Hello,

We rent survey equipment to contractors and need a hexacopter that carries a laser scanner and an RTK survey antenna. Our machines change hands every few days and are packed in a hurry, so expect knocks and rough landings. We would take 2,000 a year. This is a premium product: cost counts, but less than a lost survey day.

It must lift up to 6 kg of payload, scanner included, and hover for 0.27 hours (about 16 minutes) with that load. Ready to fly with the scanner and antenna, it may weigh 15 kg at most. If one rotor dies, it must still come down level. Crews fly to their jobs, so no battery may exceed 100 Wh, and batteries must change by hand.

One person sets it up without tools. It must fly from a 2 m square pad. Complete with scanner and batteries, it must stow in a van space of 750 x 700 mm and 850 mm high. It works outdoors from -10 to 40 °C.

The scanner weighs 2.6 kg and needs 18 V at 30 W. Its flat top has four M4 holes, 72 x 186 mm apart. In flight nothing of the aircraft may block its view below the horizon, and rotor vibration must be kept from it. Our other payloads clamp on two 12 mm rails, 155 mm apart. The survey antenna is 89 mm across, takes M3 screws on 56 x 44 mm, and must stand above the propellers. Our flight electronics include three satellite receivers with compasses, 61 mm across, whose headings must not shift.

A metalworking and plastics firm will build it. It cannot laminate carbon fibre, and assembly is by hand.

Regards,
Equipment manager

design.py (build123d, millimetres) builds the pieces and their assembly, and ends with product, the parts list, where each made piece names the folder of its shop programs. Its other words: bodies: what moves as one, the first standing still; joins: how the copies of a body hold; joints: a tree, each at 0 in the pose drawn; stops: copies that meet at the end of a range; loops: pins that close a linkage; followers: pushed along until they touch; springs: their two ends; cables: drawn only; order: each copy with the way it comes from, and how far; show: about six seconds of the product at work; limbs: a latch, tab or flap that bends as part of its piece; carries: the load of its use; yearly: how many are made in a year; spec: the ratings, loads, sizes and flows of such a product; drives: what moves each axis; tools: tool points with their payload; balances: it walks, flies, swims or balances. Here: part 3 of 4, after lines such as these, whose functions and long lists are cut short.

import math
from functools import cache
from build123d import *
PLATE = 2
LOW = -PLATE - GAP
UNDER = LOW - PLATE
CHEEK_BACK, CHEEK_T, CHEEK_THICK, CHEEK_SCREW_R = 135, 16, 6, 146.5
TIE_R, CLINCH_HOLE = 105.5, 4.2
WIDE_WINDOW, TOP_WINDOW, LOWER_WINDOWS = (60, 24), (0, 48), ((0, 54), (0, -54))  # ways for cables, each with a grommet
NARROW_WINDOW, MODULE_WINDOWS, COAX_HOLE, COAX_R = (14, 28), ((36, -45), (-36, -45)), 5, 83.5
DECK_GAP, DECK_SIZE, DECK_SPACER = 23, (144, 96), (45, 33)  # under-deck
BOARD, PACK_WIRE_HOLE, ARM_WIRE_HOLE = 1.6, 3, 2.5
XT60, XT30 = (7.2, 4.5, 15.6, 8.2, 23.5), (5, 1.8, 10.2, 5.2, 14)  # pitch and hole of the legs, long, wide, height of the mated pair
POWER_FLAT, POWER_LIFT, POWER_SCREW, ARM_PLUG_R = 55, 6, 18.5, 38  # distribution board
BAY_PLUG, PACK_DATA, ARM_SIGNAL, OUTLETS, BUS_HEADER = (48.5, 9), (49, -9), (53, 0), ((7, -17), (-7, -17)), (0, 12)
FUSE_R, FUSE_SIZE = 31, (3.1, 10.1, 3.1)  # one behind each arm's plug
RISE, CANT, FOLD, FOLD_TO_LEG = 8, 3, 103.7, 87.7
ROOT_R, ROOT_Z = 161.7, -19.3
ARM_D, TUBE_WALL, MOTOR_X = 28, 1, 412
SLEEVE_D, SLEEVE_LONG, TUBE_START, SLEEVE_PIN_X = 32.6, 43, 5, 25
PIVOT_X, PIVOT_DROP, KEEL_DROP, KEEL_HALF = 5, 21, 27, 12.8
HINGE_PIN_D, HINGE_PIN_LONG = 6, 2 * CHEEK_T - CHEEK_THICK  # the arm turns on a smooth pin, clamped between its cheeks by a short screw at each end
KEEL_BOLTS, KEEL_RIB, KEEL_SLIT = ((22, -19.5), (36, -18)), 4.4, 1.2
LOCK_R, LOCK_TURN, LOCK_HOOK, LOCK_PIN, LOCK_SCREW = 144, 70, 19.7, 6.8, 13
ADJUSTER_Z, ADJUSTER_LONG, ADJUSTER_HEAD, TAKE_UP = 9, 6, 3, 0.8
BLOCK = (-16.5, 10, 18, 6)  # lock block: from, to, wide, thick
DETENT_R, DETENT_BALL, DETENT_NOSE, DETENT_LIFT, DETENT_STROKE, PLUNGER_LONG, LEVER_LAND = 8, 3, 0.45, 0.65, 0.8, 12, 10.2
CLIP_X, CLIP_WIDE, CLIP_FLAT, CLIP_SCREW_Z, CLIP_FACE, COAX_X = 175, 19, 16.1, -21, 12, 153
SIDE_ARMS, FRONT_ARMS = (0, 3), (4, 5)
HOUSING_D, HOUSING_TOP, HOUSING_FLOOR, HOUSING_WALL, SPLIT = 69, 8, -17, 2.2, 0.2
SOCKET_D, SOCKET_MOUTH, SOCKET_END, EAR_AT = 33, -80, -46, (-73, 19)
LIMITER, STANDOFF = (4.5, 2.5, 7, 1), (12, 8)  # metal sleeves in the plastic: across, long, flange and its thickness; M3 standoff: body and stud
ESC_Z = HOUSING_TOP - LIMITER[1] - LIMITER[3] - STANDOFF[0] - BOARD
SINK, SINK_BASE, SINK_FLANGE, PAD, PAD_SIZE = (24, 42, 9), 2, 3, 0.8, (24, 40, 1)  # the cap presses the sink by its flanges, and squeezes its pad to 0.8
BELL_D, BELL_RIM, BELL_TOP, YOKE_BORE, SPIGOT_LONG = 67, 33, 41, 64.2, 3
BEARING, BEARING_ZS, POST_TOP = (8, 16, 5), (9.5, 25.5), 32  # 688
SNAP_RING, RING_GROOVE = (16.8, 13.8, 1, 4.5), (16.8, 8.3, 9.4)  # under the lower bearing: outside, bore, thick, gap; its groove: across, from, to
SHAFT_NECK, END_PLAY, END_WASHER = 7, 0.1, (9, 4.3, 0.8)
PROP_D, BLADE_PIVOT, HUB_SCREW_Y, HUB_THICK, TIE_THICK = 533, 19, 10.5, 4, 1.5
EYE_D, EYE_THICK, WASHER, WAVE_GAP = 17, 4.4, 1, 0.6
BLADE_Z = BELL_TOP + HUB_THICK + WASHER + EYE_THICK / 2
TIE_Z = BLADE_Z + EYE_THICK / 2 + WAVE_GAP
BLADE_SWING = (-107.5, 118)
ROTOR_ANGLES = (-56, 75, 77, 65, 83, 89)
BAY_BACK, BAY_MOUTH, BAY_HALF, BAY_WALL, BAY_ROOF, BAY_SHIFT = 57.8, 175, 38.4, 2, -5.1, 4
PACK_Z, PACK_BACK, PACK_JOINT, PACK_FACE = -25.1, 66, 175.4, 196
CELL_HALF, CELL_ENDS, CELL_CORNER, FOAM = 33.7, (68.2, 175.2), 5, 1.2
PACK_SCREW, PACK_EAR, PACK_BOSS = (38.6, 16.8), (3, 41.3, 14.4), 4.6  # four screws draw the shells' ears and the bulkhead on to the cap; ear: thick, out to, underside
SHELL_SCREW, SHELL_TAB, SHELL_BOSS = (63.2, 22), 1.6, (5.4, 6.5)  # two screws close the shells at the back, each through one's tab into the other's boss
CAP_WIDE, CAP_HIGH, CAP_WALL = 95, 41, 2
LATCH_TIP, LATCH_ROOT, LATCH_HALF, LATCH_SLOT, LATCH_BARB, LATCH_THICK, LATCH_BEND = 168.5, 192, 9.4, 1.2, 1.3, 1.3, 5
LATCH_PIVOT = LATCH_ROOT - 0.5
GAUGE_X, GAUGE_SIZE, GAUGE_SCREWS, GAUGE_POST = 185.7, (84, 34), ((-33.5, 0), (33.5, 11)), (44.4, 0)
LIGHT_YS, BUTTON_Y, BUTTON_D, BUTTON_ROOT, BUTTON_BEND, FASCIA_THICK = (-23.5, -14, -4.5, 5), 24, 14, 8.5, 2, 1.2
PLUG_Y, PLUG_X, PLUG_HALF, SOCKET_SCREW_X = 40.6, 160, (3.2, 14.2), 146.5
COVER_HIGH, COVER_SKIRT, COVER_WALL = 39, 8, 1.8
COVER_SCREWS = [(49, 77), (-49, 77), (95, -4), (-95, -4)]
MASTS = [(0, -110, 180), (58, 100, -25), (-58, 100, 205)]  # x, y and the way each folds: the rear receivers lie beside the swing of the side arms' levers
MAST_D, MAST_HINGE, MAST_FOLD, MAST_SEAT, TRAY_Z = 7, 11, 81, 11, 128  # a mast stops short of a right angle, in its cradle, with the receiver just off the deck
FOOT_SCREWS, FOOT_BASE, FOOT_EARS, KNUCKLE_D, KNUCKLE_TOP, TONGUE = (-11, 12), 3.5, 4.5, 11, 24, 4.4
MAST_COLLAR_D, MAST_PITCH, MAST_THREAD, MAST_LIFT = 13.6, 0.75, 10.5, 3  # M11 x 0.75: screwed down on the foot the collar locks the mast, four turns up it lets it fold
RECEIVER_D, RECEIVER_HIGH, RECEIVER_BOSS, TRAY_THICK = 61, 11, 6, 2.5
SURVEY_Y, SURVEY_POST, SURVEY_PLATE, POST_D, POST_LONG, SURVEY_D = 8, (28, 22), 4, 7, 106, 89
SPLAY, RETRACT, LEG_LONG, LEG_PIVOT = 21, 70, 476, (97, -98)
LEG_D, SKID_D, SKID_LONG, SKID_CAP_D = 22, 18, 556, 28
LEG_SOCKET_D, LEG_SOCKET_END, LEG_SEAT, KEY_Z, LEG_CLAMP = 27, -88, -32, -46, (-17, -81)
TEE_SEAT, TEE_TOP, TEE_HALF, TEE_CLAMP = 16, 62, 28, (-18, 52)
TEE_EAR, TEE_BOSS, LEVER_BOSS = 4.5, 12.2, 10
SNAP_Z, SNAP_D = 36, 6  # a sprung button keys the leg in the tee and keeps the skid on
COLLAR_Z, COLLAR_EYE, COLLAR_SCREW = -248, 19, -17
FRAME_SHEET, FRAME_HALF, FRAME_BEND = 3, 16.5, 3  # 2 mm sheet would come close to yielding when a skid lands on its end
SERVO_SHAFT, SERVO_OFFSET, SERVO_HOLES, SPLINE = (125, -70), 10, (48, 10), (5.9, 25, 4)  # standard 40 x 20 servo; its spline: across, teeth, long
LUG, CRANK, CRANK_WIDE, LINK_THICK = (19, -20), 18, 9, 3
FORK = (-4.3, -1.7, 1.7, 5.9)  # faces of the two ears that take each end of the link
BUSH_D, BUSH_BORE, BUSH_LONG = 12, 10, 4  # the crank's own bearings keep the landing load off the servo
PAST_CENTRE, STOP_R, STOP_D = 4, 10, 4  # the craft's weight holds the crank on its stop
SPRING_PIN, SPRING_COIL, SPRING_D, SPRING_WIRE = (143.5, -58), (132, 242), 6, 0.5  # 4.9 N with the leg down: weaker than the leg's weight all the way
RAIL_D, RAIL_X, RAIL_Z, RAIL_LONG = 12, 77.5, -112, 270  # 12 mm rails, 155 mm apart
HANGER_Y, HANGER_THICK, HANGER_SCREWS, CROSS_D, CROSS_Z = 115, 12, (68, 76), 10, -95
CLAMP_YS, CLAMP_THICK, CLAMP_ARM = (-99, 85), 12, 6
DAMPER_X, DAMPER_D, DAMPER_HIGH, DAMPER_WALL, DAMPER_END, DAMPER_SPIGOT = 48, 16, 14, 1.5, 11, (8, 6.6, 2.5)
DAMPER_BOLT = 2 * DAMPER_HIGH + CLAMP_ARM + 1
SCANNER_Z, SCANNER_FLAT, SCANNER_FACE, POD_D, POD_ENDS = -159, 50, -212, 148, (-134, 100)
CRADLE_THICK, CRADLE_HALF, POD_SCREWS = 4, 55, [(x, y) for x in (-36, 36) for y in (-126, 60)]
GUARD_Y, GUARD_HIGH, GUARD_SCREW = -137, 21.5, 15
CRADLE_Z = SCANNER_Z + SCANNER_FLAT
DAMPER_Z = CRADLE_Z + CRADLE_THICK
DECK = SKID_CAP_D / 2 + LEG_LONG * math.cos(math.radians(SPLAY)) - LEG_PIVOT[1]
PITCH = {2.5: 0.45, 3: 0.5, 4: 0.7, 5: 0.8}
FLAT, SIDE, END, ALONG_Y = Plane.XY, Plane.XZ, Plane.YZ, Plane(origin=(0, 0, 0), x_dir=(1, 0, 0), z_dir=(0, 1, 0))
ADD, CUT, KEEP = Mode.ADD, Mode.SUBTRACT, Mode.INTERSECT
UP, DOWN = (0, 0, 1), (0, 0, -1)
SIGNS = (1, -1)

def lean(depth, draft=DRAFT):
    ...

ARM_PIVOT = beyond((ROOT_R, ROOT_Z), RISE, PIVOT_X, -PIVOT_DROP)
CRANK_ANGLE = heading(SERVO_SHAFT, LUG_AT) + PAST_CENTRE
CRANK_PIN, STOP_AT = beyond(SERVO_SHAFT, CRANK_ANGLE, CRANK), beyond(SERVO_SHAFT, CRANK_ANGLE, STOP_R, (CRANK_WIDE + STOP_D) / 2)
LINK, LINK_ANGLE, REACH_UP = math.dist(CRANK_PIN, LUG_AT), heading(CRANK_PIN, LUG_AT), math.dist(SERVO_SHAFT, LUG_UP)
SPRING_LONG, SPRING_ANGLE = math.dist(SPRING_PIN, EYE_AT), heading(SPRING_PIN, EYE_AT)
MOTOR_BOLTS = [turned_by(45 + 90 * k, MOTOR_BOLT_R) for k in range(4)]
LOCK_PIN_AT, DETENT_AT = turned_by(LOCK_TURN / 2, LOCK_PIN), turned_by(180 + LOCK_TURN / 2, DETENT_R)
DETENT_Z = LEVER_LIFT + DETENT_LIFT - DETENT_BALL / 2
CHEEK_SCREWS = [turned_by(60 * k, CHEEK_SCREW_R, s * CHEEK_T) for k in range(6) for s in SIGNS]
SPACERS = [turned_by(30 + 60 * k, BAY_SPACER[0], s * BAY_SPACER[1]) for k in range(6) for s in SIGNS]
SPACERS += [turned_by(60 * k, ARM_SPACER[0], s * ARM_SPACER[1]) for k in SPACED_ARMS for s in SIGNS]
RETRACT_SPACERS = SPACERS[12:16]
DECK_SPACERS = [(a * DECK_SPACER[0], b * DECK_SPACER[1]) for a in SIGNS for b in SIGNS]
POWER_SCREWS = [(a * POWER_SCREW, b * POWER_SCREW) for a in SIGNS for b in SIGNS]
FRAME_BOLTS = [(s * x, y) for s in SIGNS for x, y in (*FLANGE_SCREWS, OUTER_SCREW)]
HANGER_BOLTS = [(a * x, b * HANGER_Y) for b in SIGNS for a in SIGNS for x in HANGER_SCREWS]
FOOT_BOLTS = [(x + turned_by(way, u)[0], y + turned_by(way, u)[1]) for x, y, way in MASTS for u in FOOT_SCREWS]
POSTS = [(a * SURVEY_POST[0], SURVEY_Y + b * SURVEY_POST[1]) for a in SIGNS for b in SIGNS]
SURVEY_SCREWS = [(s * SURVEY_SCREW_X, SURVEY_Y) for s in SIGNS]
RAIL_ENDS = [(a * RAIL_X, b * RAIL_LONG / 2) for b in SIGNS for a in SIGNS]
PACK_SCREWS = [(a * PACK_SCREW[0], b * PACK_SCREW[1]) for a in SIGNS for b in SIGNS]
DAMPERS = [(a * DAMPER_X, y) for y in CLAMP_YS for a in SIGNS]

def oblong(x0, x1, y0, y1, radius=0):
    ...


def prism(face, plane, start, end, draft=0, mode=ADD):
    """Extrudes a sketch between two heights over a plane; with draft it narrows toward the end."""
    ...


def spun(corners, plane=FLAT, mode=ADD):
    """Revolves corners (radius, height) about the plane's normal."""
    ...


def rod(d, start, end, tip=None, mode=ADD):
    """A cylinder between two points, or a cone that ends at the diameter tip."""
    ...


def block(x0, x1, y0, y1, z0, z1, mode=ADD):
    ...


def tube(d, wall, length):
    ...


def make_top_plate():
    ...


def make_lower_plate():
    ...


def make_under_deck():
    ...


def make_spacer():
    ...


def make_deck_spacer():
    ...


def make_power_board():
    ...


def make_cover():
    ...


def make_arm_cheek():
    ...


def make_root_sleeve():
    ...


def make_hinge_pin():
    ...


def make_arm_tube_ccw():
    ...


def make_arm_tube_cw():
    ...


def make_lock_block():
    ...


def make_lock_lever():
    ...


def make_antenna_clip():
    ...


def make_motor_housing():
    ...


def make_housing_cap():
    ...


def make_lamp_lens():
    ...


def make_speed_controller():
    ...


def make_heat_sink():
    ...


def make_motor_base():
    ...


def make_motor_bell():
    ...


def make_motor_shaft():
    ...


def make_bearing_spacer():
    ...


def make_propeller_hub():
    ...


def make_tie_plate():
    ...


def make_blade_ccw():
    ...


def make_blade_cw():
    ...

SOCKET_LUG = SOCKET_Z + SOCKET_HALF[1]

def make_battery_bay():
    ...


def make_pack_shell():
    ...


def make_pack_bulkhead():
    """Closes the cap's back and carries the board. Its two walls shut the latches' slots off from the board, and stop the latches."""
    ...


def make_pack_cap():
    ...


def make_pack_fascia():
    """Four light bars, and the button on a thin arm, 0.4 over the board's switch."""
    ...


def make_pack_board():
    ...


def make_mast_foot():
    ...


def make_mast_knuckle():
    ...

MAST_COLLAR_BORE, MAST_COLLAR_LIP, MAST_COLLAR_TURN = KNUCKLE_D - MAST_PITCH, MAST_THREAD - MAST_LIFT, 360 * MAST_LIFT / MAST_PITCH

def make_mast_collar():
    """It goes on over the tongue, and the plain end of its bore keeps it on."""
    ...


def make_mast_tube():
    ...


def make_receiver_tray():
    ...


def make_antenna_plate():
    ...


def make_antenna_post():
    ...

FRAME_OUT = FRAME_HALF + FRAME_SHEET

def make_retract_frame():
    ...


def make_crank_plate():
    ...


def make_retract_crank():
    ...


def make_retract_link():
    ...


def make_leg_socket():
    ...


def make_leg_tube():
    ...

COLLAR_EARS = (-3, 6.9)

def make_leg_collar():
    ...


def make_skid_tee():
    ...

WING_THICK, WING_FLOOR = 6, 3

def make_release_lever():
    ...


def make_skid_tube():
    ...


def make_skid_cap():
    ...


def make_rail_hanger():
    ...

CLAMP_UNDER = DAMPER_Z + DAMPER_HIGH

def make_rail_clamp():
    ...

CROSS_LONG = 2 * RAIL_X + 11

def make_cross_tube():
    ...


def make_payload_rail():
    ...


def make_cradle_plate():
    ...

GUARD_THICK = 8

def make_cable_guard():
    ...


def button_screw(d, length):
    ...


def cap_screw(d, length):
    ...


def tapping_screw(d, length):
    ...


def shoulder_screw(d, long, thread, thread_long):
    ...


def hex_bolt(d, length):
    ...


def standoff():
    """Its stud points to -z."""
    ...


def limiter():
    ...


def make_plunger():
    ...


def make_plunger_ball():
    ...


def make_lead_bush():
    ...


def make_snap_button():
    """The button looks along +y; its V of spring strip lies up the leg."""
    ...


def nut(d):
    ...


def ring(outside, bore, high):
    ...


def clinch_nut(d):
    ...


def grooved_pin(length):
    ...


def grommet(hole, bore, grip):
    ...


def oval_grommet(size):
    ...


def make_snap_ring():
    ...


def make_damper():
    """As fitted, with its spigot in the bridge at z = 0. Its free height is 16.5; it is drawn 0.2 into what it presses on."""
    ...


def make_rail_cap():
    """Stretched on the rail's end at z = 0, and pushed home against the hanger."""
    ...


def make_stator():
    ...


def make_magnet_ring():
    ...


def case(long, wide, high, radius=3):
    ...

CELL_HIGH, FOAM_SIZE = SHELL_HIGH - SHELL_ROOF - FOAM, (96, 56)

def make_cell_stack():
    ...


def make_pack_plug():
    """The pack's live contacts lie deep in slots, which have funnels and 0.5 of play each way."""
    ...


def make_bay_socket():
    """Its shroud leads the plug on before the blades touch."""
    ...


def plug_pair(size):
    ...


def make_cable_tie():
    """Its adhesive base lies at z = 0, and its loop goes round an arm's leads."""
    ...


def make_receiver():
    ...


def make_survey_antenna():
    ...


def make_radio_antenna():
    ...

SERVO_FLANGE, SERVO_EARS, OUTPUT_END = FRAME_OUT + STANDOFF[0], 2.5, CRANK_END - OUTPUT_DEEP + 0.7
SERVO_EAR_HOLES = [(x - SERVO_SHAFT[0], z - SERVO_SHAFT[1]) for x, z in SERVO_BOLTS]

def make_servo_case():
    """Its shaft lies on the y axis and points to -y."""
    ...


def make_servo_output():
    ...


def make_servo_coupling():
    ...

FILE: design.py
def make_leg_spring():
    """Along +x from its eye on the frame's pin to its open hook on the collar's pin. The stretched coil is drawn as a tube."""
    (start, end), r, wire = SPRING_COIL, SPRING_D / 2, SPRING_WIRE / 2
    hook = SPRING_LONG + 1.5 + 2 * wire - r
    with BuildPart() as p:
        add(Pos(hook, 0) * Solid.make_torus(r - wire, wire, SIDE))
        block(hook - r + 0.1, hook + 0.6, -1, 1, 0.7, r + 1, CUT)
        add(Solid.make_torus(1.55 + wire, wire, SIDE))
        rod(SPRING_WIRE - 0.05, (1.55 + wire, 0, 0), (start + 1, 0, 0))
        spun([(0, start), (r, start + 2), (r, end - 2), (0, end), (0, end - 1), (r - SPRING_WIRE, end - 2.5), (r - SPRING_WIRE, start + 2.5), (0, start + 1)], END)
        rod(SPRING_WIRE - 0.05, (end - 0.6, 0, 0), (hook - r + wire, 0, 0))
    return p.part


HEAD_D, HEAD_BACK, FINS_BACK = 104, POD_ENDS[0] - 8, SCANNER_FACE + 36


def make_scanner_pod():
    r, (front, back) = POD_D / 2, POD_ENDS
    fins = [c for y in range(front + 14, back - 14, 12) for c in ((r, y), (r - 4, y + 1), (r - 4, y + 5), (r, y + 6))]
    with BuildPart() as p:
        spun([(0, front), (r, front, 8), *fins, (r, back, 8), (0, back)], ALONG_Y)
        split(bisect_by=FLAT.offset(SCANNER_FLAT), keep=Keep.BOTTOM)
        for x, y in POD_SCREWS:
            rod(4, (x, y, SCANNER_FLAT), (x, y, SCANNER_FLAT - 8), mode=CUT)
    return p.part


def make_scanner_flange():
    with BuildPart() as p:
        spun([(0, HEAD_BACK), (59, HEAD_BACK, 3), (59, POD_ENDS[0]), (0, POD_ENDS[0])], ALONG_Y)
        split(bisect_by=FLAT.offset(SCANNER_FLAT), keep=Keep.BOTTOM)
    return p.part


def make_scanner_window():
    with BuildPart() as p:
        rod(HEAD_D - 6, (0, FINS_BACK, 0), (0, HEAD_BACK, 0))
        prism(oblong(-9, 9, 44, 62, 6), SIDE, -HEAD_BACK + 1, -HEAD_BACK + 20)  # socket for its lead
    return p.part


def make_scanner_cooler():
    with BuildPart() as p:
        with BuildSketch(SIDE.offset(-FINS_BACK)):
            Circle(HEAD_D / 2 + 1)
            with PolarLocations(HEAD_D / 2, 36, 120, 308):
                Rectangle(12, 4, mode=CUT)
            with Locations((0, HEAD_D / 2 + 6)):
                Rectangle(60, 20, mode=CUT)
        extrude(amount=FINS_BACK - SCANNER_FACE - 2)
    return p.part


def make_scanner_face():
    with BuildPart() as p:
        spun([(0, SCANNER_FACE), (44, SCANNER_FACE, 1), (44, SCANNER_FACE + 2), (0, SCANNER_FACE + 2)], ALONG_Y)
    return p.part


# Places

HUB = Pos(0, 0, DECK)
FLIP = Rot(180, 0, 0)
TO_Y, TO_X = Rot(-90, 0, 0), Rot(0, 90, 0)  # lay a piece's z along +y or +x
STAND = Rot(90, 0, 0)  # stands a flat piece up: its y becomes z, its z becomes -y
SIX = range(6)
CORNERS = [HUB * Rot(0, 0, 60 * k) for k in SIX]
ARMS = [c * Pos(ROOT_R, 0, ROOT_Z) * Rot(0, -RISE, 0) for c in CORNERS]
MOTORS = [a * Pos(MOTOR_X, 0, 0) * Rot(CANT * (-1) ** k, 0, 0) for k, a in enumerate(ARMS)]
ROTORS = [m * Rot(0, 0, angle) for m, angle in zip(MOTORS, ROTOR_ANGLES)]
BLADES = [r * Rot(0, 0, turn) * Pos(BLADE_PIVOT, 0, 0) for r in ROTORS for turn in (0, 180)]
LOCKS = [c * Pos(LOCK_R, 0, 0) for c in CORNERS]
HINGES = [c * Pos(ARM_PIVOT[0], 0, ARM_PIVOT[1]) for c in CORNERS]
KEEL_SEATS = [(x, KEEL_HALF - lean(z + 8), z) for x, z in KEEL_BOLTS]
MOTOR_POSTS = [m * Pos(x, y) for m in MOTORS for x, y in MOTOR_BOLTS]
CLIPS = [ARMS[k] * Pos(CLIP_X, 0, 0) for k in SIDE_ARMS]
BAYS = [c * Rot(0, 0, 30) for c in CORNERS]
PACKS = [b * Pos(0, 0, PACK_Z) for b in BAYS]
GAUGES = [p * END.offset(GAUGE_X).location for p in PACKS]
FEET = [HUB * Pos(x, y) * Rot(0, 0, way) for x, y, way in MASTS]
KNUCKLES = [f * Pos(0, 0, MAST_HINGE) for f in FEET]
GEARS = [CORNERS[k] for k in SIDE_ARMS]
LEGS = [g * Pos(LEG_PIVOT[0], 0, LEG_PIVOT[1]) * Rot(0, -SPLAY, 0) for g in GEARS]
TEES = [leg * Pos(0, 0, -LEG_LONG) for leg in LEGS]
WINGS = [t * Pos(TEE_EAR + LEVER_BOSS, *TEE_CLAMP) * TO_X for t in TEES]
SERVOS = [g * Pos(SERVO_SHAFT[0], 0, SERVO_SHAFT[1]) * Rot(180 * k, 0, 0) for k, g in enumerate(GEARS)]  # both lie aft
CRANKS = [s * Rot(0, -CRANK_ANGLE * (-1) ** k, 0) for k, s in enumerate(SERVOS)]
LINKS = [g * Pos(CRANK_PIN[0], 0, CRANK_PIN[1]) * Rot(0, -LINK_ANGLE, 0) for g in GEARS]
CRANK_PLATES = [g * Pos(0, y) * STAND for g in GEARS for y in (FRAME_HALF, BUSH_LONG - FRAME_HALF)]
SERVO_AXES = [s * Pos(u, 0, v) for s in SERVOS for u, v in SERVO_EAR_HOLES]
SPRINGS = [g * Pos(SPRING_PIN[0], 0, SPRING_PIN[1]) * Rot(0, -SPRING_ANGLE, 0) for g in GEARS]
HANGERS = [HUB * Pos(0, b * HANGER_Y) * Rot(0, 0, turn) for b in SIGNS for turn in (0, 180)]
CLAMPS = [HUB * Pos(0, y) * Rot(0, 0, turn) for y in CLAMP_YS for turn in (0, 180)]
SCANNER = HUB * Pos(0, 0, SCANNER_Z)
POWER_Z, DECK_Z, POST_Z = LOW + POWER_LIFT, UNDER - DECK_GAP, COVER_HIGH + SURVEY_PLATE
BOARD_TOP, ESC_TOP, DAMPER_TOP = POWER_Z + BOARD, ESC_Z + BOARD, CLAMP_UNDER + CLAMP_ARM + DAMPER_HIGH
BLACK_ARMS = [k for k in SIX if k not in FRONT_ARMS]
LOOSE_SPACERS = [at for at in SPACERS if at not in RETRACT_SPACERS]

# Cased units: place, size
FLIGHT_CONTROLLER, INERTIAL_UNIT, POWER_MODULE = ((0, -2), (64, 42, 19.5)), ((52, -2), (26.5, 34, 20)), ((0, -52), (51, 34, 13.5))
RADIO, GEAR_CONTROLLER, STATUS_LAMP = ((-22, 0), (68, 48, 21)), ((40, -8), (30, 40, 12)), ((27, 38), (27, 14, 9))


def downward(points, z):
    """Places of screws that go in from above."""
    return [HUB * Pos(x, y, z) for x, y in points]


def upward(points, z):
    return [HUB * Pos(x, y, z) * FLIP for x, y in points]


def copies(piece, places, shift=Location()):
    return [place * shift * piece for place in places]


if __name__ == "__main__":
    housing, cap = make_motor_housing(), make_housing_cap()
    assembly = Compound(children=[
        HUB * make_lower_plate(),  # Lower plate-1
        HUB * make_top_plate(),  # Top plate-1
        *copies(clinch_nut(2.5), upward(COVER_SCREWS + FOOT_BOLTS, -PLATE)),  # Top plate nut
        *copies(clinch_nut(3), downward(FRAME_BOLTS, LOW)),  # Lower plate nut
        HUB * Pos(*TOP_WINDOW, -PLATE) * oval_grommet(WIDE_WINDOW),  # Wide grommet-1
        *copies(oval_grommet(NARROW_WINDOW), [place * Rot(0, 0, 90) for place in downward(LOWER_WINDOWS, UNDER)] + downward(MODULE_WINDOWS, -PLATE)),  # Narrow grommet
        *copies(grommet(COAX_HOLE, 2, PLATE), GEARS, Pos(COAX_R, 0, UNDER)),  # Plate grommet
        *copies(make_arm_cheek(), [c * Pos(0, s * CHEEK_T) for c in CORNERS for s in SIGNS]),  # Arm cheek
        *copies(cap_screw(3, ADJUSTER_LONG), [a * Pos(-ADJUSTER_HEAD, s * CHEEK_T, ADJUSTER_Z) * TO_X for a in ARMS for s in SIGNS]),  # Arm adjusting screw, thread lock
        *copies(make_spacer(), downward(SPACERS, LOW)),  # Spacer
        *copies(button_screw(2.5, 8), upward(CHEEK_SCREWS + LOOSE_SPACERS, UNDER)),  # Lower plate screw
        *copies(button_screw(2.5, 8), downward(CHEEK_SCREWS + SPACERS, 0)),  # Top plate screw
        HUB * Pos(0, 0, DECK_Z) * make_under_deck(),  # Under-deck-1
        *copies(make_deck_spacer(), downward(DECK_SPACERS, DECK_Z)),  # Deck spacer
        *copies(button_screw(2.5, 8), downward(DECK_SPACERS, LOW) + upward(DECK_SPACERS, DECK_Z - PLATE)),  # Deck screw
        HUB * Pos(*RADIO[0], DECK_Z) * case(*RADIO[1]),  # Radio-1
        HUB * Pos(*GEAR_CONTROLLER[0], DECK_Z) * case(*GEAR_CONTROLLER[1]),  # Gear controller-1
        HUB * Pos(*STATUS_LAMP[0], DECK_Z) * case(*STATUS_LAMP[1]),  # Status lamp-1
        HUB * Pos(0, 0, POWER_Z) * make_power_board(),  # Distribution board-1
        *copies(make_cable_tie(), CORNERS, Pos(TIE_R, 0, LOW) * FLIP),  # Cable tie
        *copies(ring(CLINCH_HOLE, 3, PLATE + POWER_LIFT), downward(POWER_SCREWS, UNDER)),  # Board spacer
        *copies(button_screw(3, 6), downward(POWER_SCREWS, BOARD_TOP)),  # Board screw
        *copies(plug_pair(XT60), CORNERS, Pos(ARM_PLUG_R, 0, BOARD_TOP)),  # Arm plug
        *copies(plug_pair(XT60), BAYS, Pos(*BAY_PLUG, BOARD_TOP)),  # Bay plug
        *copies(plug_pair(XT30), downward(OUTLETS, BOARD_TOP)),  # Outlet plug
        *copies(case(*FUSE_SIZE, 0), CORNERS, Pos(FUSE_R, 0, BOARD_TOP)),  # Arm fuse
        HUB * Pos(*FLIGHT_CONTROLLER[0]) * case(*FLIGHT_CONTROLLER[1]),  # Flight controller-1
        *copies(case(*INERTIAL_UNIT[1]), [HUB * Pos(s * INERTIAL_UNIT[0][0], INERTIAL_UNIT[0][1]) for s in SIGNS]),  # Inertial unit
        HUB * Pos(*POWER_MODULE[0]) * case(*POWER_MODULE[1]),  # Power module-1
        HUB * make_cover(),  # Cover-1
        *copies(cap_screw(2.5, 8), downward(COVER_SCREWS, 3.5)),  # Cover screw
        HUB * Pos(0, 0, COVER_HIGH) * make_antenna_plate(),  # Antenna plate-1
        *copies(button_screw(2.5, 10), downward(SURVEY_SCREWS, POST_Z)),  # Antenna plate screw
        *copies(nut(2.5), upward(SURVEY_SCREWS, COVER_HIGH - COVER_WALL)),  # Antenna plate nut
        *copies(make_antenna_post(), downward(POSTS, POST_Z)),  # Antenna post
        *copies(button_screw(3, 12), upward(POSTS, COVER_HIGH - COVER_WALL) + downward(POSTS, POST_Z + POST_LONG + 5)),  # Post screw
        HUB * Pos(0, SURVEY_Y, POST_Z + POST_LONG) * make_survey_antenna(),  # Survey antenna-1
        *copies(make_mast_foot(), FEET),  # Mast foot
        *copies(button_screw(2.5, 8), downward(FOOT_BOLTS, FOOT_BASE)),  # Foot screw
        *copies(make_mast_knuckle(), KNUCKLES),  # Mast knuckle
        *copies(make_mast_collar(), KNUCKLES),  # Mast collar
        *copies(cap_screw(2.5, 14), KNUCKLES, Pos(0, 5.41) * TO_Y),  # Mast bolt
        *copies(nut(2.5), KNUCKLES, Pos(0, -5.41) * STAND),  # Mast nut
        *copies(make_mast_tube(), KNUCKLES, Pos(0, 0, MAST_SEAT)),  # Mast tube
        *copies(make_receiver_tray(), KNUCKLES, Pos(0, 0, TRAY_Z)),  # Receiver tray
        *copies(make_receiver(), KNUCKLES, Pos(0, 0, TRAY_Z + TRAY_THICK)),  # Receiver
        *copies(make_lock_block(), LOCKS, Pos(0, 0, -PLATE)),  # Lock block
        *copies(button_screw(2.5, 8), LOCKS, Pos(-LOCK_SCREW, 0)),  # Block screw
        *copies(tube(3, 0, 12), LOCKS, Pos(*LOCK_PIN_AT, -PLATE - BLOCK[3])),  # Lock stop pin
        *copies(make_plunger(), LOCKS, Pos(*DETENT_AT)),  # Lock plunger
        *copies(make_plunger_ball(), LOCKS, Pos(*DETENT_AT, DETENT_Z)),  # Plunger ball
        *copies(ring(9, 4.3, 0.5), LOCKS, Pos(0, 0, 0.05)),  # Lock wave washer
        *copies(make_lock_lever(), LOCKS),  # Lock lever
        *copies(shoulder_screw(4, 12, 3, 4), LOCKS, Pos(0, 0, 8)),  # Lock pivot screw
        *copies(make_root_sleeve(), ARMS),  # Root sleeve
        *copies(make_hinge_pin(), HINGES, Pos(0, -HINGE_PIN_LONG / 2) * TO_Y),  # Hinge pin
        *copies(button_screw(4, 10), [h * Rot(0, 0, turn) for h in HINGES for turn in (0, 180)], Pos(0, CHEEK_T + CHEEK_THICK / 2) * TO_Y),  # Hinge screw
        *copies(cap_screw(2.5, 30), [a * Pos(x, y, z) * TO_Y for a in ARMS for x, y, z in KEEL_SEATS]),  # Keel bolt
        *copies(nut(2.5), [a * Pos(x, -y, z) * STAND for a in ARMS for x, y, z in KEEL_SEATS]),  # Keel nut
        *copies(make_arm_tube_ccw(), ARMS[::2], Pos(TUBE_START, 0) * TO_X),  # Arm tube CCW
        *copies(make_arm_tube_cw(), ARMS[1::2], Pos(TUBE_START, 0) * TO_X),  # Arm tube CW
        *copies(grooved_pin(32), ARMS, Pos(SLEEVE_PIN_X, -16) * TO_Y),  # Sleeve pin
        *copies(grommet(COAX_HOLE, 2, 1.4), [ARMS[k] for k in SIDE_ARMS], Pos(COAX_X, 0, -ARM_D / 2)),  # Arm grommet
        *copies(make_antenna_clip(), CLIPS),  # Antenna clip
        *copies(make_radio_antenna(), CLIPS),  # Radio antenna
        *copies(button_screw(3, 14), CLIPS, Pos(0, 4, CLIP_SCREW_Z) * STAND),  # Clip screw
        *copies(housing, [MOTORS[k] for k in BLACK_ARMS]),  # Motor housing
        *copies(housing, [MOTORS[k] for k in FRONT_ARMS]),  # Front motor housing
        *copies(cap, [MOTORS[k] for k in BLACK_ARMS]),  # Housing cap
        *copies(cap, [MOTORS[k] for k in FRONT_ARMS]),  # Front housing cap
        *copies(make_lamp_lens(), MOTORS),  # Lamp lens
        *copies(tapping_screw(2.9, 13), [m * Pos(EAR_AT[0], s * EAR_AT[1], -4) * FLIP for m in MOTORS for s in SIGNS]),  # Socket screw
        *copies(limiter(), MOTOR_POSTS, Pos(0, 0, HOUSING_TOP - LIMITER[1])),  # Housing sleeve
        *copies(standoff(), MOTOR_POSTS, Pos(0, 0, ESC_TOP + STANDOFF[0]) * FLIP),  # Motor standoff, thread lock
        *copies(limiter(), MOTOR_POSTS, Pos(0, 0, ESC_Z - LIMITER[1])),  # Cap sleeve
        *copies(button_screw(3, 10), MOTOR_POSTS, Pos(0, 0, ESC_Z - LIMITER[1] - LIMITER[3]) * FLIP),  # Cap screw
        *copies(make_speed_controller(), MOTORS, Pos(0, 0, ESC_Z)),  # Speed controller
        *copies(case(*PAD_SIZE, 0), MOTORS, Pos(0, 0, ESC_Z - PAD_SIZE[2])),  # Thermal pad
        *copies(make_heat_sink(), MOTORS, Pos(0, 0, ESC_Z - PAD)),  # Heat sink
        *copies(make_motor_base(), MOTORS),  # Motor base
        *copies(make_lead_bush(), MOTORS),  # Lead bush
        *copies(make_stator(), MOTORS),  # Motor stator
        *copies(ring(BEARING[1], 10.7, BEARING[2]), [m * Pos(0, 0, z) for m in MOTORS for z in BEARING_ZS]),  # Bearing outer ring
        *copies(ring(10.6, BEARING[0], BEARING[2]), [r * Pos(0, 0, z) for r in ROTORS for z in BEARING_ZS]),  # Bearing inner ring
        *copies(make_bearing_spacer(), MOTORS, Pos(0, 0, BEARING_ZS[0] + BEARING[2])),  # Bearing spacer
        *copies(make_snap_ring(), MOTORS, Pos(0, 0, RING_GROOVE[1])),  # Bearing snap ring
        *copies(make_motor_shaft(), ROTORS),  # Motor shaft
        *copies(make_motor_bell(), ROTORS),  # Motor bell
        *copies(make_magnet_ring(), ROTORS),  # Magnet rotor
        *copies(ring(*END_WASHER), ROTORS, Pos(0, 0, BELL_TOP + HUB_THICK)),  # Shaft washer
        *copies(button_screw(4, 6), ROTORS, Pos(0, 0, BELL_TOP + HUB_THICK + END_WASHER[2])),  # Shaft screw, thread lock
        *copies(make_propeller_hub(), ROTORS, Pos(0, 0, BELL_TOP)),  # Propeller hub
        *copies(cap_screw(3, 8), [r * Pos(0, s * HUB_SCREW_Y, BELL_TOP + HUB_THICK) for r in ROTORS for s in SIGNS]),  # Hub screw, thread lock
        *copies(ring(10, 5.3, WASHER), BLADES, Pos(0, 0, BELL_TOP + HUB_THICK)),  # Blade washer
        *copies(make_blade_ccw(), [b for k, b in enumerate(BLADES) if k // 2 % 2 == 0], Pos(0, 0, BLADE_Z)),  # Blade CCW
        *copies(make_blade_cw(), [b for k, b in enumerate(BLADES) if k // 2 % 2], Pos(0, 0, BLADE_Z)),  # Blade CW
        *copies(ring(10, 5.3, 0.5), BLADES, Pos(0, 0, TIE_Z - 0.55)),  # Blade wave washer
        *copies(make_tie_plate(), ROTORS, Pos(0, 0, TIE_Z)),  # Tie plate
        *copies(shoulder_screw(5, 7.5, 4, 4), BLADES, Pos(0, 0, TIE_Z + TIE_THICK)),  # Blade screw, thread lock
        *copies(make_battery_bay(), BAYS),  # Battery bay
        *copies(make_bay_socket(), BAYS),  # Bay socket
        *copies(tapping_screw(2.2, 6.5), BAYS, Pos(SOCKET_SCREW_X, PLUG_Y, SOCKET_LUG - 1.5) * FLIP),  # Bay screw
        *copies(make_pack_shell(), [p * turn for p in PACKS for turn in (FLIP, Location())]),  # Pack shell
        *copies(make_cell_stack(), PACKS),  # Cell stack
        *copies(case(*FOAM_SIZE, FOAM), [p * turn for p in PACKS for turn in (FLIP, Location())], Pos(sum(CELL_ENDS) / 2, 0, CELL_HIGH)),  # Cell foam
        *copies(make_pack_bulkhead(), PACKS),  # Pack bulkhead
        *copies(make_pack_cap(), PACKS),  # Pack cap
        *copies(make_pack_fascia(), PACKS),  # Pack fascia
        *copies(make_pack_board(), GAUGES),  # Pack board
        *copies(make_pack_plug(), PACKS),  # Pack plug
        *copies(tapping_screw(2.2, 6.5), [g * Pos(x, y, BOARD) for g in GAUGES for x, y in GAUGE_SCREWS]),  # Pack screw
        *copies(tapping_screw(2.2, 13), [p * Pos(PACK_JOINT - PACK_EAR[0], y, z) * TO_X * FLIP for p in PACKS for y, z in PACK_SCREWS]),  # Pack cap screw
        *copies(tapping_screw(2.2, 6.5), [p * turn for p in PACKS for turn in (FLIP, Location())], Pos(*SHELL_SCREW, SHELL_TAB)),  # Pack shell screw
        *copies(make_retract_frame(), GEARS),  # Retract frame
        *copies(button_screw(2.5, 10), upward(RETRACT_SPACERS, UNDER - FRAME_SHEET)),  # Frame spacer screw
        *copies(button_screw(3, 8), upward(FRAME_BOLTS, UNDER - FRAME_SHEET)),  # Frame screw
        *copies(make_servo_case(), SERVOS),  # Servo case
        *copies(make_servo_output(), CRANKS),  # Servo output
        *copies(make_servo_coupling(), CRANKS),  # Servo coupling
        *copies(standoff(), SERVO_AXES, Pos(0, FRAME_OUT) * TO_Y),  # Servo standoff
        *copies(button_screw(3, 6), SERVO_AXES, Pos(0, SERVO_FLANGE + SERVO_EARS) * TO_Y),  # Servo screw
        *copies(make_crank_plate(), CRANK_PLATES),  # Crank plate
        *copies(button_screw(3, 8), SERVO_AXES, Pos(0, -FRAME_OUT) * STAND),  # Crank plate screw
        *copies(ring(BUSH_D + 0.04, BUSH_BORE, BUSH_LONG), CRANK_PLATES, Pos(*SERVO_SHAFT)),  # Crank bush
        *copies(tube(STOP_D, 0, 32), GEARS, Pos(STOP_AT[0], -16, STOP_AT[1]) * TO_Y),  # Crank stop pin
        *copies(make_retract_crank(), CRANKS),  # Retract crank
        *copies(make_retract_link(), LINKS, Pos(0, -LINK_THICK / 2) * TO_Y),  # Retract link
        *copies(shoulder_screw(4, 6, 3, 4), [c * Pos(CRANK, 0) for c in CRANKS] + [leg * Pos(LUG[0], 0, LUG[1]) for leg in LEGS], Pos(0, FORK[0] - 0.1) * STAND),  # Link screw
        *copies(make_leg_socket(), LEGS),  # Leg socket
        *copies(shoulder_screw(5, 2 * FRAME_OUT, 4, 7), LEGS, Pos(0, FRAME_OUT) * TO_Y),  # Leg bolt
        *copies(nut(4), LEGS, Pos(0, -FRAME_OUT) * STAND),  # Leg nut
        *copies(cap_screw(3, 10), LEGS, Pos(LEG_CLAMP[0], -5.42, LEG_CLAMP[1]) * STAND),  # Leg clamp screw
        *copies(button_screw(3, 5), LEGS, Pos(14.5, 0, KEY_Z) * TO_X),  # Leg key screw
        *copies(make_leg_tube(), TEES, Pos(0, 0, TEE_SEAT)),  # Leg tube
        *copies(make_snap_button(), TEES, Pos(0, 0, SNAP_Z)),  # Snap button
        *copies(make_leg_collar(), LEGS, Pos(0, 0, COLLAR_Z)),  # Leg collar
        *copies(tapping_screw(2.9, 9.5), LEGS, Pos(COLLAR_SCREW, COLLAR_EARS[0], COLLAR_Z) * STAND),  # Collar screw
        *copies(grooved_pin(36), SPRINGS, Pos(0, -18) * TO_Y),  # Spring pin
        *copies(grooved_pin(8), LEGS, Pos(COLLAR_EYE, -4, COLLAR_Z) * TO_Y),  # Collar pin
        *copies(make_leg_spring(), SPRINGS),  # Leg spring
        *copies(make_skid_tee(), TEES),  # Skid tee
        *copies(make_release_lever(), WINGS),  # Release lever
        *copies(nut(3), WINGS, Pos(0, 0, WING_FLOOR)),  # Release nut
        *copies(hex_bolt(3, 25), WINGS, Pos(0, 0, -LEVER_BOSS - 2 * TEE_EAR) * FLIP),  # Release screw
        *copies(make_skid_tube(), TEES, Pos(0, -SKID_LONG / 2) * TO_Y),  # Skid tube
        *copies(cap_screw(2.5, 30), TEES, Pos(TEE_BOSS, 0) * TO_X),  # Skid bolt
        *copies(nut(2.5), TEES, Pos(-TEE_BOSS, 0) * TO_X * FLIP),  # Skid nut
        *copies(make_skid_cap(), [t * Rot(0, 0, turn) * Pos(0, SKID_LONG / 2) * TO_Y for t in TEES for turn in (0, 180)]),  # Skid cap
        *copies(make_rail_hanger(), HANGERS, Pos(0, HANGER_THICK / 2) * STAND),  # Rail hanger
        *copies(button_screw(3, 8), downward(HANGER_BOLTS, LOW)),  # Hanger screw
        *copies(make_cross_tube(), [HUB * Pos(-CROSS_LONG / 2, b * HANGER_Y, CROSS_Z) * TO_X for b in SIGNS]),  # Cross tube
        *copies(make_payload_rail(), [HUB * Pos(s * RAIL_X, -RAIL_LONG / 2, RAIL_Z) * TO_Y for s in SIGNS]),  # Payload rail
        *copies(make_rail_cap(), [HUB * Pos(x, y, RAIL_Z) * (TO_Y if y > 0 else STAND) for x, y in RAIL_ENDS]),  # Rail cap
        *copies(make_rail_clamp(), CLAMPS[::2], Pos(0, CLAMP_THICK / 2) * STAND),  # Rail clamp
        *copies(cap_screw(3, 6), HANGERS + CLAMPS, Pos(RAIL_X + RAIL_D / 2 + 6, 0, RAIL_Z) * TO_X),  # Rail screw
        *copies(make_damper(), upward(DAMPERS, CLAMP_UNDER) + downward(DAMPERS, CLAMP_UNDER + CLAMP_ARM)),  # Damper
        *copies(ring(12, 4.3, 1), downward(DAMPERS, DAMPER_TOP)),  # Damper washer
        *copies(shoulder_screw(4, DAMPER_BOLT, 3, CRADLE_THICK - 0.5), downward(DAMPERS, DAMPER_Z + DAMPER_BOLT)),  # Damper screw, thread lock
        HUB * Pos(0, 0, CRADLE_Z) * make_cradle_plate(),  # Cradle plate-1
        *copies(cap_screw(4, 10), downward(POD_SCREWS, DAMPER_Z)),  # Pod screw
        HUB * Pos(0, GUARD_Y + GUARD_THICK / 2, DAMPER_Z) * STAND * make_cable_guard(),  # Cable guard-1
        *copies(cap_screw(3, 25), downward([(s * GUARD_SCREW, GUARD_Y) for s in SIGNS], DAMPER_Z + GUARD_HIGH)),  # Guard screw
        SCANNER * make_scanner_pod(),  # Scanner pod-1
        SCANNER * make_scanner_flange(),  # Scanner flange-1
        SCANNER * make_scanner_window(),  # Scanner window-1
        SCANNER * make_scanner_cooler(),  # Scanner cooler-1
        SCANNER * make_scanner_face(),  # Scanner face-1
    ])


def made(name, material, finish, folder=None, **more):
    return {name: {"folder": folder or name.lower().replace(" ", "_").replace("-", "_"), "material": material, "finish": finish, **more}}


def bought(name, what, finish="blackened steel", **more):
    return {name: {"bought": what, "finish": finish, **more}}


def thread(male, d, start, end, pitch=None):
    return {"male": male, "d": d, "pitch": pitch or PITCH[d], "from": start, "to": end}


ALU, HARD_ALU, CAST, NYLON, BLEND = "aluminium 6061-T6", "aluminium 7075-T6", "aluminium A380", "PA6-GF30", "PC-ABS"
CARBON, BLACK_METAL, BLACK, RED, RED_METAL = "#3b3c3f paint", "#1c1c1e paint", "#202022 plastic", "#d8202f plastic", "#b01e2a paint"
SERVO = "retract servo 40 x 20, 7.4 V, 2.5 N m, metal gears, potentiometer"
OUTRUNNER = "frameless brushless outrunner motor 6010, 130 rpm/V, 50 V 900 W"
LIDAR = "16-beam laser scanner with processing pod, 18 V 30 W"
PLUNGER = "spring plunger M5 x 12 with locking patch, ball 3, stroke 0.8, 15 to 22 N"
PIECES = [
    *(made(n, HARD_ALU, CARBON) for n in ("Lower plate", "Top plate", "Leg tube", "Skid tube")),
    *(made(n, ALU, CARBON) for n in ("Under-deck", "Arm tube CCW", "Arm tube CW", "Mast tube", "Cross tube", "Payload rail")),
    *(made(n, ALU, BLACK_METAL) for n in ("Spacer", "Deck spacer", "Lock block", "Antenna post", "Crank plate", "Retract link", "Rail hanger", "Rail clamp", "Propeller hub", "Tie plate")),
    *(made(n, CAST, BLACK_METAL) for n in ("Arm cheek", "Motor base", "Motor bell", "Retract crank", "Leg socket")),
    *(made(n, NYLON, BLACK) for n in ("Root sleeve", "Antenna clip", "Motor housing", "Housing cap", "Mast foot", "Receiver tray", "Leg collar", "Skid tee")),
    made("Mast knuckle", NYLON, BLACK, threads=[thread(True, KNUCKLE_D, (0, 0, KNUCKLE_TOP), (0, 0, MAST_THREAD), MAST_PITCH)]),
    made("Mast collar", ALU, BLACK_METAL, threads=[thread(False, KNUCKLE_D, (0, 0, KNUCKLE_TOP), (0, 0, MAST_COLLAR_LIP), MAST_PITCH)]),
    *(made(n, NYLON, "#3a3a3d plastic") for n in ("Blade CCW", "Blade CW")),
    *(made(n, NYLON, RED) for n in ("Lock lever", "Release lever")),
    made("Front motor housing", NYLON, RED, "motor_housing"),
    made("Front housing cap", NYLON, RED, "housing_cap"),
    made("Cover", BLEND, "#2e2f32 plastic"),
    *(made(n, BLEND + " V0", "#262628 plastic") for n in ("Battery bay", "Pack shell", "Pack bulkhead", "Pack cap")),
    made("Pack fascia", "PC", "#8a8d90 plastic"),
    made("Lamp lens", "PC", "#f0e6e6 plastic"),
    made("Skid cap", "rubber EPDM", "black rubber"),
    *(made(n, ALU, RED_METAL) for n in ("Antenna plate", "Cradle plate")),
    made("Cable guard", ALU, "#f2641e paint"),
    made("Retract frame", "aluminium 5052-H32", BLACK_METAL),
    made("Heat sink", "aluminium 6063-T6", BLACK_METAL),
    made("Bearing spacer", ALU, "aluminium"),
    *(made(n, "stainless steel 303", "stainless steel") for n in ("Motor shaft", "Hinge pin")),
    *(made(n, "FR4", "green") for n in ("Distribution board", "Speed controller", "Pack board")),
    # Screws in tapped holes and clinch nuts have a locking patch, which their standard names leave out
    *(bought(n, "ISO7380 M2.5x8") for n in ("Lower plate screw", "Top plate screw", "Deck screw", "Block screw", "Foot screw")),
    *(bought(n, "ISO4762 M2.5x30") for n in ("Keel bolt", "Skid bolt")),
    *(bought(n, "ISO10511 M2.5") for n in ("Keel nut", "Skid nut", "Mast nut", "Antenna plate nut")),
    *(bought(n, "ISO7380 M3x6") for n in ("Board screw", "Servo screw")),
    *(bought(n, "TAPPING 2.2x6.5") for n in ("Bay screw", "Pack screw", "Pack shell screw")),
    *(bought(n, what, "stainless steel") for n, what in (("Pod screw", "ISO4762 M4x10"), ("Antenna plate screw", "ISO7380 M2.5x10"))),
    *(bought(n, what) for n, what in (
        ("Frame spacer screw", "ISO7380 M2.5x10"), ("Leg key screw", "ISO7380 M3x5"), ("Hanger screw", "ISO7380 M3x8"), ("Frame screw", "ISO7380 M3x8"), ("Crank plate screw", "ISO7380 M3x8"), ("Cap screw", "ISO7380 M3x10"), ("Post screw", "ISO7380 M3x12"),
        ("Clip screw", "ISO7380 M3x14"), ("Cover screw", "ISO4762 M2.5x8"), ("Shaft screw, thread lock", "ISO7380 M4x6"), ("Guard screw", "ISO4762 M3x25"), ("Mast bolt", "ISO4762 M2.5x14"),
        ("Rail screw", "ISO4762 M3x6"), ("Hub screw, thread lock", "ISO4762 M3x8"), ("Leg clamp screw", "ISO4762 M3x10"), ("Release screw", "ISO4017 M3x25"),
        ("Hinge screw", "ISO7380 M4x10"), ("Arm adjusting screw, thread lock", "ISO4762 M3x6"), ("Pack cap screw", "TAPPING 2.2x13"),
        ("Collar screw", "TAPPING 2.9x9.5"), ("Socket screw", "TAPPING 2.9x13"), ("Release nut", "ISO4032 M3"), ("Leg nut", "ISO10511 M4"), ("Shaft washer", "ISO7089 M4"))),
    *(bought(n, what, "zinc steel") for n, what in (("Top plate nut", "CLINCH M2.5"), ("Lower plate nut", "CLINCH M3"), ("Board spacer", "STANDOFF M3x8"))),
    *(bought(n, f"grooved pin ISO 8740, 3 x {long}", material="steel") for n, long in (("Sleeve pin", 32), ("Spring pin", 36), ("Collar pin", 8))),
    *(bought(n, f"hardened dowel pin ISO 8734, {size}", "steel", material="bearing steel 100Cr6") for n, size in (("Lock stop pin", "3 x 12"), ("Crank stop pin", "4 x 32"))),
    bought("Crank bush", "dry-running polymer bush 10 x 12 x 4", "dark grey plastic", material="PA6-GF30"),
    *(bought(n, "hexagon standoff M3 x 12, male and female, stud 8", "zinc steel", material="steel", threads=[thread(True, 3, (0, 0, 0), (0, 0, -STANDOFF[1])), thread(False, 3, (0, 0, STANDOFF[0]), (0, 0, STANDOFF[0] - 7))])
      for n in ("Motor standoff, thread lock", "Servo standoff")),
    *(bought(n, "knurled, flanged compression limiter for M3, 4.5 x 2.5, flange 7 x 1", "brass", material="brass") for n in ("Housing sleeve", "Cap sleeve")),
    bought("Lock plunger", PLUNGER, "stainless steel", material="stainless steel 303", threads=[thread(True, 5, (0, 0, DETENT_NOSE), (0, 0, DETENT_NOSE - PLUNGER_LONG))]),
    bought("Plunger ball", PLUNGER, "stainless steel", material="stainless steel 420"),
    bought("Snap button", "snap button 6 on a V spring, for tubes of 20 bore", "zinc steel", material="spring steel", flexible=True),
    bought("Servo coupling", "servo shaft coupling, 25-tooth spline to 6 mm D shaft", "steel", material="steel"),
    bought("Lock wave washer", "wave spring washer 9 x 4.3 x 0.2, free height 1.2, 30 N/mm", "stainless steel", material="stainless spring steel 301"),
    bought("Blade wave washer", "wave spring washer 10 x 5.3 x 0.2, free height 1.2, 40 N/mm", "stainless steel", material="stainless spring steel 301"),
    bought("Cable tie", "cable tie 2.5 wide on an adhesive base 12 x 12", BLACK, material="PA6"),
    *(bought(n, what, "black rubber", material="rubber") for n, what in (
        ("Arm grommet", "grommet for a 5 mm hole, bore 2"), ("Plate grommet", "grommet for a 5 mm hole in 2 mm sheet, bore 2"),
        ("Wide grommet", "oval grommet for a 60 x 24 hole in 2 mm sheet"), ("Narrow grommet", "oval grommet for a 28 x 14 hole in 2 mm sheet"))),
    bought("Lead bush", "EPDM sealing insert 11 x 5.5 with three holes of 3", "black rubber", material="rubber"),
    bought("Cell foam", "double-sided foam tape pad 96 x 56 x 1.2", "#303030 plastic", material="foam", grams=1),
    bought("Blade washer", "NYLON M5", "white plastic"),
    *(bought(n, "BEARING 688", "steel") for n in ("Bearing outer ring", "Bearing inner ring")),
    bought("Bearing snap ring", "lugless internal snap ring for a 16 bore, 1 thick, groove 16.8", "steel", material="spring steel", flexible=True),
    bought("Lock pivot screw", "shoulder screw 4 x 12, M3", material="steel", threads=[thread(True, 3, (0, 0, -12), (0, 0, -16))]),
    bought("Link screw", "shoulder screw 4 x 6, M3", material="steel", threads=[thread(True, 3, (0, 0, -6), (0, 0, -10))]),
    bought("Leg bolt", "shoulder screw 5 x 39, M4", material="steel", threads=[thread(True, 4, (0, 0, -2 * FRAME_OUT), (0, 0, -2 * FRAME_OUT - 7))]),
    bought("Damper screw, thread lock", "shoulder screw 4 x 35, M3", material="steel", threads=[thread(True, 3, (0, 0, -DAMPER_BOLT), (0, 0, 0.5 - DAMPER_BOLT - CRADLE_THICK))]),
    bought("Damper washer", "large washer ISO 7093, 4.3 x 12 x 1", material="steel"),
    bought("Blade screw, thread lock", "shoulder screw 5 x 7.5, M4", "steel", material="steel", threads=[thread(True, 4, (0, 0, -7.5), (0, 0, -11.5))]),
    bought("Motor stator", OUTRUNNER, "copper", material="steel", grams=112),
    bought("Magnet rotor", OUTRUNNER, BLACK_METAL, material="steel", grams=58),
    bought("Thermal pad", "self-adhesive insulating thermal pad 40 x 24 x 1", "grey plastic", material="silicone", grams=1),
    *(bought(n, "XT60 plug pair, keyed, 60 A", "yellow plastic", material="PA6", grams=7) for n in ("Arm plug", "Bay plug")),
    bought("Outlet plug", "XT30 plug pair, keyed, 15 A", "yellow plastic", material="PA6", grams=2),
    bought("Arm fuse", "surface-mount fuse 30 A, 60 V DC, 10 x 3 x 3", "white plastic", grams=0.3),

    bought("Cell stack", "six lithium-polymer pouch cells on a tab board, 22.2 V 4.5 Ah, with thermistor", "aluminium", grams=505),
    bought("Pack plug", "blade battery connector, recessed female half, 4 power and 3 signal poles, 60 A", BLACK, material="PA6", grams=7),
    bought("Bay socket", "blade battery connector, shrouded male half with leads, lug and mounting groove, 4 power and 3 signal poles, 60 A", BLACK, material="PA6", grams=6),
    bought("Flight controller", "flight controller with inertial unit and barometer, 9 V 8 W", "grey plastic", grams=66),
    bought("Inertial unit", "damped inertial unit, 5 V 0.5 W", "grey plastic", grams=40),
    bought("Power module", "power module with fuse, 52 V in, 18 V 3 A and 9 V 3 A out", "grey plastic", grams=45),
    bought("Radio", "video and control radio 2.4 GHz with two antenna sockets, 9 V 8 W", "dark grey paint", grams=70),
    bought("Gear controller", "landing gear controller, 18 to 52 V in, command input, two servo outputs 7.4 V 3 A", BLACK, grams=22),
    bought("Status lamp", "status lamp module 5 V 1 W", "white plastic", grams=13),
    bought("Receiver", "satellite receiver with compass, 5 V 0.5 W", "white plastic", material="ASA", grams=45),
    bought("Survey antenna", "dual-band RTK survey antenna, 89 mm", "white plastic", material="ASA", grams=190),
    bought("Radio antenna", "blade antenna 2.4 GHz", BLACK, material="ASA", grams=12, threads=[thread(False, 3, (0, CLIP_FACE, CLIP_SCREW_Z), (0, CLIP_FACE + 8, CLIP_SCREW_Z))]),
    bought("Servo case", SERVO, "aluminium", grams=68),
    bought("Servo output", SERVO, "steel", material="steel"),
    bought("Leg spring", "extension spring 0.5 x 6, 72 coils, with a hook and an eye on a long shank, 0.046 N/mm, initial tension 1.5 N, free length 197", "stainless steel", material="stainless spring steel 301", grams=2.2),
    bought("Damper", "hollow damping ball for camera mounts, silicone 40 Shore A, 16 across, wall 1.5, free height 16.5, 3 N/mm", "black rubber", material="silicone"),
    bought("Rail cap", "rubber ferrule for 12 mm tube, 16 x 29, round nose, EPDM 70 Shore A, with a steel disc in its floor", "black rubber", material="rubber EPDM"),
    bought("Scanner pod", LIDAR, "#dcdcde paint", material="aluminium", grams=1650, threads=[thread(False, 4, (x, y, SCANNER_FLAT), (x, y, SCANNER_FLAT - 8)) for x, y in POD_SCREWS]),
    bought("Scanner flange", LIDAR, "#8e1c24 paint", material="aluminium", grams=110),
    bought("Scanner window", LIDAR, "#101018 plastic", material="PC", grams=480),
    bought("Scanner cooler", LIDAR, "#c4c6c9 paint", material="aluminium", grams=290),
    bought("Scanner face", LIDAR, RED_METAL, material="aluminium", grams=30),
]


def one(piece, k=0):
    return f"{piece}-{k + 1}"


def some(piece, count, unit=0):
    """The copies of a piece in one arm, leg or pack that has count of them."""
    return [one(piece, unit * count + k) for k in range(count)]


def each(k, *pieces):
    return [one(piece, k) for piece in pieces]


def housing_of(k, piece):
    return one("Front " + piece.lower(), FRONT_ARMS.index(k)) if k in FRONT_ARMS else one(piece, BLACK_ARMS.index(k))


def tube_of(k):
    return one("Arm tube CW" if k % 2 else "Arm tube CCW", k // 2)


def blade_of(j):
    return one("Blade CW" if j // 2 % 2 else "Blade CCW", j // 4 * 2 + j % 2)


def at(place, x=0, y=0, z=0):
    return [round(v, 4) for v in (place * Pos(x, y, z)).position]


def way(place, x=0, y=0, z=0):
    return [round(v, 6) for v in ((place * Pos(x, y, z)).position - place.position).normalized()]


def put(what, place=None, direction=UP, travel=20):
    what = [what] if isinstance(what, str) else what
    return {"put": what, "from": way(place, *direction), "travel": travel} if place else {"put": what}


def group(name, *steps):
    return {"group": name, "steps": list(steps)}


OUT, IN, LEFT, RIGHT = (1, 0, 0), (-1, 0, 0), (0, 1, 0), (0, -1, 0)
HUB_SCREW, SHAFT_SCREW, BLADE_SCREW, DAMPER_SCREW = (f"{n} screw, thread lock" for n in ("Hub", "Shaft", "Blade", "Damper"))
MOTOR_STANDOFF, ADJUSTER = "Motor standoff, thread lock", "Arm adjusting screw, thread lock"
BUFFER_OF = {1: 0, 2: 1, 4: 3, 5: 2}  # the rail cap under each front and rear arm
SCANNER_PARTS = each(0, "Scanner pod", "Scanner flange", "Scanner window", "Scanner cooler", "Scanner face")
bodies, joins, joints, stops, loops, limbs, followers, springs, drives = {"frame": []}, [], [], [], [], [], [], [], []


def hinge(name, on, place, axis, span=None, point=(0, 0, 0), **more):
    joints.append({"name": name, "type": "hinge", "on": on, "moves": name, "at": at(place, *point), "axis": way(place, *axis), **({"range": list(span)} if span else {}), **more})


def stop(joint, angle, first, second):
    stops.append({"joint": joint, "at": angle, "between": [first, second]})


for k in SIX:
    arm, lock, detent, rotor, pack = (f"{n} {k + 1}" for n in ("arm", "lock", "detent", "rotor", "pack"))
    arm_tube, housing, cap = tube_of(k), housing_of(k, "Motor housing"), housing_of(k, "Housing cap")
    sleeve, base, shaft, bell, lever, ball = each(k, "Root sleeve", "Motor base", "Motor shaft", "Motor bell", "Lock lever", "Plunger ball")
    outer, inner = some("Bearing outer ring", 2, k), some("Bearing inner ring", 2, k)
    bodies[arm] = [sleeve, arm_tube, housing, cap, base, *outer, *(c for piece in ("Socket screw", "Keel bolt", "Keel nut") for c in some(piece, 2, k)),
                   *(c for piece in ("Housing sleeve", MOTOR_STANDOFF, "Cap sleeve", "Cap screw") for c in some(piece, 4, k)),
                   *each(k, "Sleeve pin", "Lamp lens", "Speed controller", "Thermal pad", "Heat sink", "Motor stator", "Bearing spacer", "Bearing snap ring", "Lead bush")]
    bodies[lock], bodies[detent] = [lever], [ball]
    bodies[rotor] = [shaft, bell, *inner, *each(k, "Magnet rotor", "Shaft washer", SHAFT_SCREW, "Propeller hub", "Tie plate"),
                     *(c for piece in (HUB_SCREW, "Blade washer", "Blade wave washer", BLADE_SCREW) for c in some(piece, 2, k))]
    joins += [[sleeve, arm_tube, "glue"], [one("Sleeve pin", k), sleeve, "press"], [housing, arm_tube, "clamp"], [cap, arm_tube, "clamp"], [one("Lamp lens", k), cap, "glue"],
              [*each(k, "Thermal pad", "Speed controller"), "glue"], [*each(k, "Thermal pad", "Heat sink"), "glue"], [one("Motor stator", k), base, "glue"], [one("Lead bush", k), housing, "glue"],
              [one("Magnet rotor", k), bell, "glue"], [shaft, bell, "press"], [*each(k, "Lock stop pin", "Lock block"), "press"],
              *([c, "Distribution board-1", "solder"] for c in each(k, "Arm fuse", "Arm plug", "Bay plug")),
              *([c, base, "glue"] for c in outer), *([c, shaft, "glue"] for c in inner),
              *([c, housing, "press"] for c in some("Housing sleeve", 4, k)), *([c, cap, "press"] for c in some("Cap sleeve", 4, k))]
    if k in SIDE_ARMS:
        bodies[arm] += each(SIDE_ARMS.index(k), "Antenna clip", "Radio antenna", "Clip screw", "Arm grommet")
        joins.append([one("Antenna clip", SIDE_ARMS.index(k)), arm_tube, "clamp"])
    hinge(lock, "frame", LOCKS[k], UP, (0, LOCK_TURN), (0, 0, 4), holds_by=[ball, lever])
    joints.append({"name": detent, "type": "slide", "on": "frame", "moves": detent, "at": at(LOCKS[k], *DETENT_AT, DETENT_Z), "axis": way(LOCKS[k], *UP), "range": [-DETENT_STROKE, 0]})
    followers.append({"joint": detent, "between": [ball, lever], "toward": 1})
    stowed = {lock: LOCK_TURN, rotor: 90 - ROTOR_ANGLES[k], f"blade {2 * k + 1}": 90, f"blade {2 * k + 2}": -90}
    # With its leg taken off a side arm folds as far as the others; its range is given with the leg on
    fold, rest = (FOLD_TO_LEG, (cap, one("Leg tube", SIDE_ARMS.index(k)))) if k in SIDE_ARMS else (FOLD, (arm_tube, one("Rail cap", BUFFER_OF[k])))
    hinge(arm, "frame", ARMS[k], LEFT, (0, fold), (PIVOT_X, 0, -PIVOT_DROP), after=stowed, holds_by=[lever, sleeve])
    hinge(rotor, arm, MOTORS[k], UP, point=(0, 0, 20))
    for angle in (0, LOCK_TURN):
        stop(lock, angle, lever, one("Lock stop pin", k))
    stop(arm, 0, sleeve, one(ADJUSTER, 2 * k))
    stop(arm, fold, *rest)
    drives.append({"joint": rotor, "by": each(k, "Motor stator", "Magnet rotor"), "rated": 0.8, "peak": 1.5, "speed": 4700 * 6, "brake": False})
    for j in (2 * k, 2 * k + 1):
        bodies[f"blade {j + 1}"] = [blade_of(j)]
        swing = sorted(angle * (-1) ** k for angle in BLADE_SWING)
        hinge(f"blade {j + 1}", rotor, BLADES[j], UP, swing, (0, 0, BLADE_Z), holds_by=[one("Blade wave washer", j), blade_of(j)])
        for angle in swing:
            stop(f"blade {j + 1}", angle, blade_of(j), one(HUB_SCREW, 2 * k + ((angle < 0) != j % 2)))

    shells, foams, (pack_cap, bulkhead) = some("Pack shell", 2, k), some("Cell foam", 2, k), each(k, "Pack cap", "Pack bulkhead")
    bodies[pack] = [*shells, *foams, pack_cap, bulkhead, *each(k, "Cell stack", "Pack fascia", "Pack board", "Pack plug"), *some("Pack screw", 2, k),
                    *some("Pack cap screw", 4, k), *some("Pack shell screw", 2, k)]
    joins += [*([foam, c, "glue"] for foam, shell in zip(foams, shells) for c in (shell, one("Cell stack", k))),
              [one("Pack fascia", k), pack_cap, "glue"], [*each(k, "Pack plug", "Pack board"), "solder"]]
    latches = [f"latch {2 * k + n}" for n in (1, 2)]
    for latch, s in zip(latches, SIGNS):
        ys = sorted(BAY_SHIFT + s * (CAP_WIDE / 2 + out) for out in (-CAP_WALL - 0.8, 2))
        limbs.append({"name": latch, "of": pack_cap, "box": [[LATCH_TIP - 1, ys[0], -LATCH_HALF - 0.5], [LATCH_PIVOT, ys[1], LATCH_HALF + 0.5]],
                      "at": at(PACKS[k], LATCH_PIVOT, BAY_SHIFT + s * (CAP_WIDE / 2 - CAP_WALL + LATCH_THICK / 2)), "axis": way(PACKS[k], 0, 0, s), "range": [0, LATCH_BEND]})
        stop(latch, LATCH_BEND, latch, bulkhead)
    limbs.append({"name": f"button {k + 1}", "of": one("Pack fascia", k), "box": [[GAUGE_X, BUTTON_ROOT, -BUTTON_D], [PACK_FACE, BUTTON_Y + BUTTON_D, BUTTON_D]],
                  "at": at(PACKS[k], PACK_FACE - CAP_WALL - FASCIA_THICK / 2, BUTTON_ROOT), "axis": way(PACKS[k], *UP), "range": [0, BUTTON_BEND]})
    joints.append({"name": pack, "type": "slide", "on": "frame", "moves": pack, "at": at(PACKS[k], 130), "axis": way(PACKS[k], *OUT), "range": [0, 115], "comes_out": True,
                   "after": dict.fromkeys(latches, LATCH_BEND), "holds_by": [pack_cap, one("Battery bay", k)]})
    stop(pack, 0, *each(k, "Pack plug", "Bay socket"))
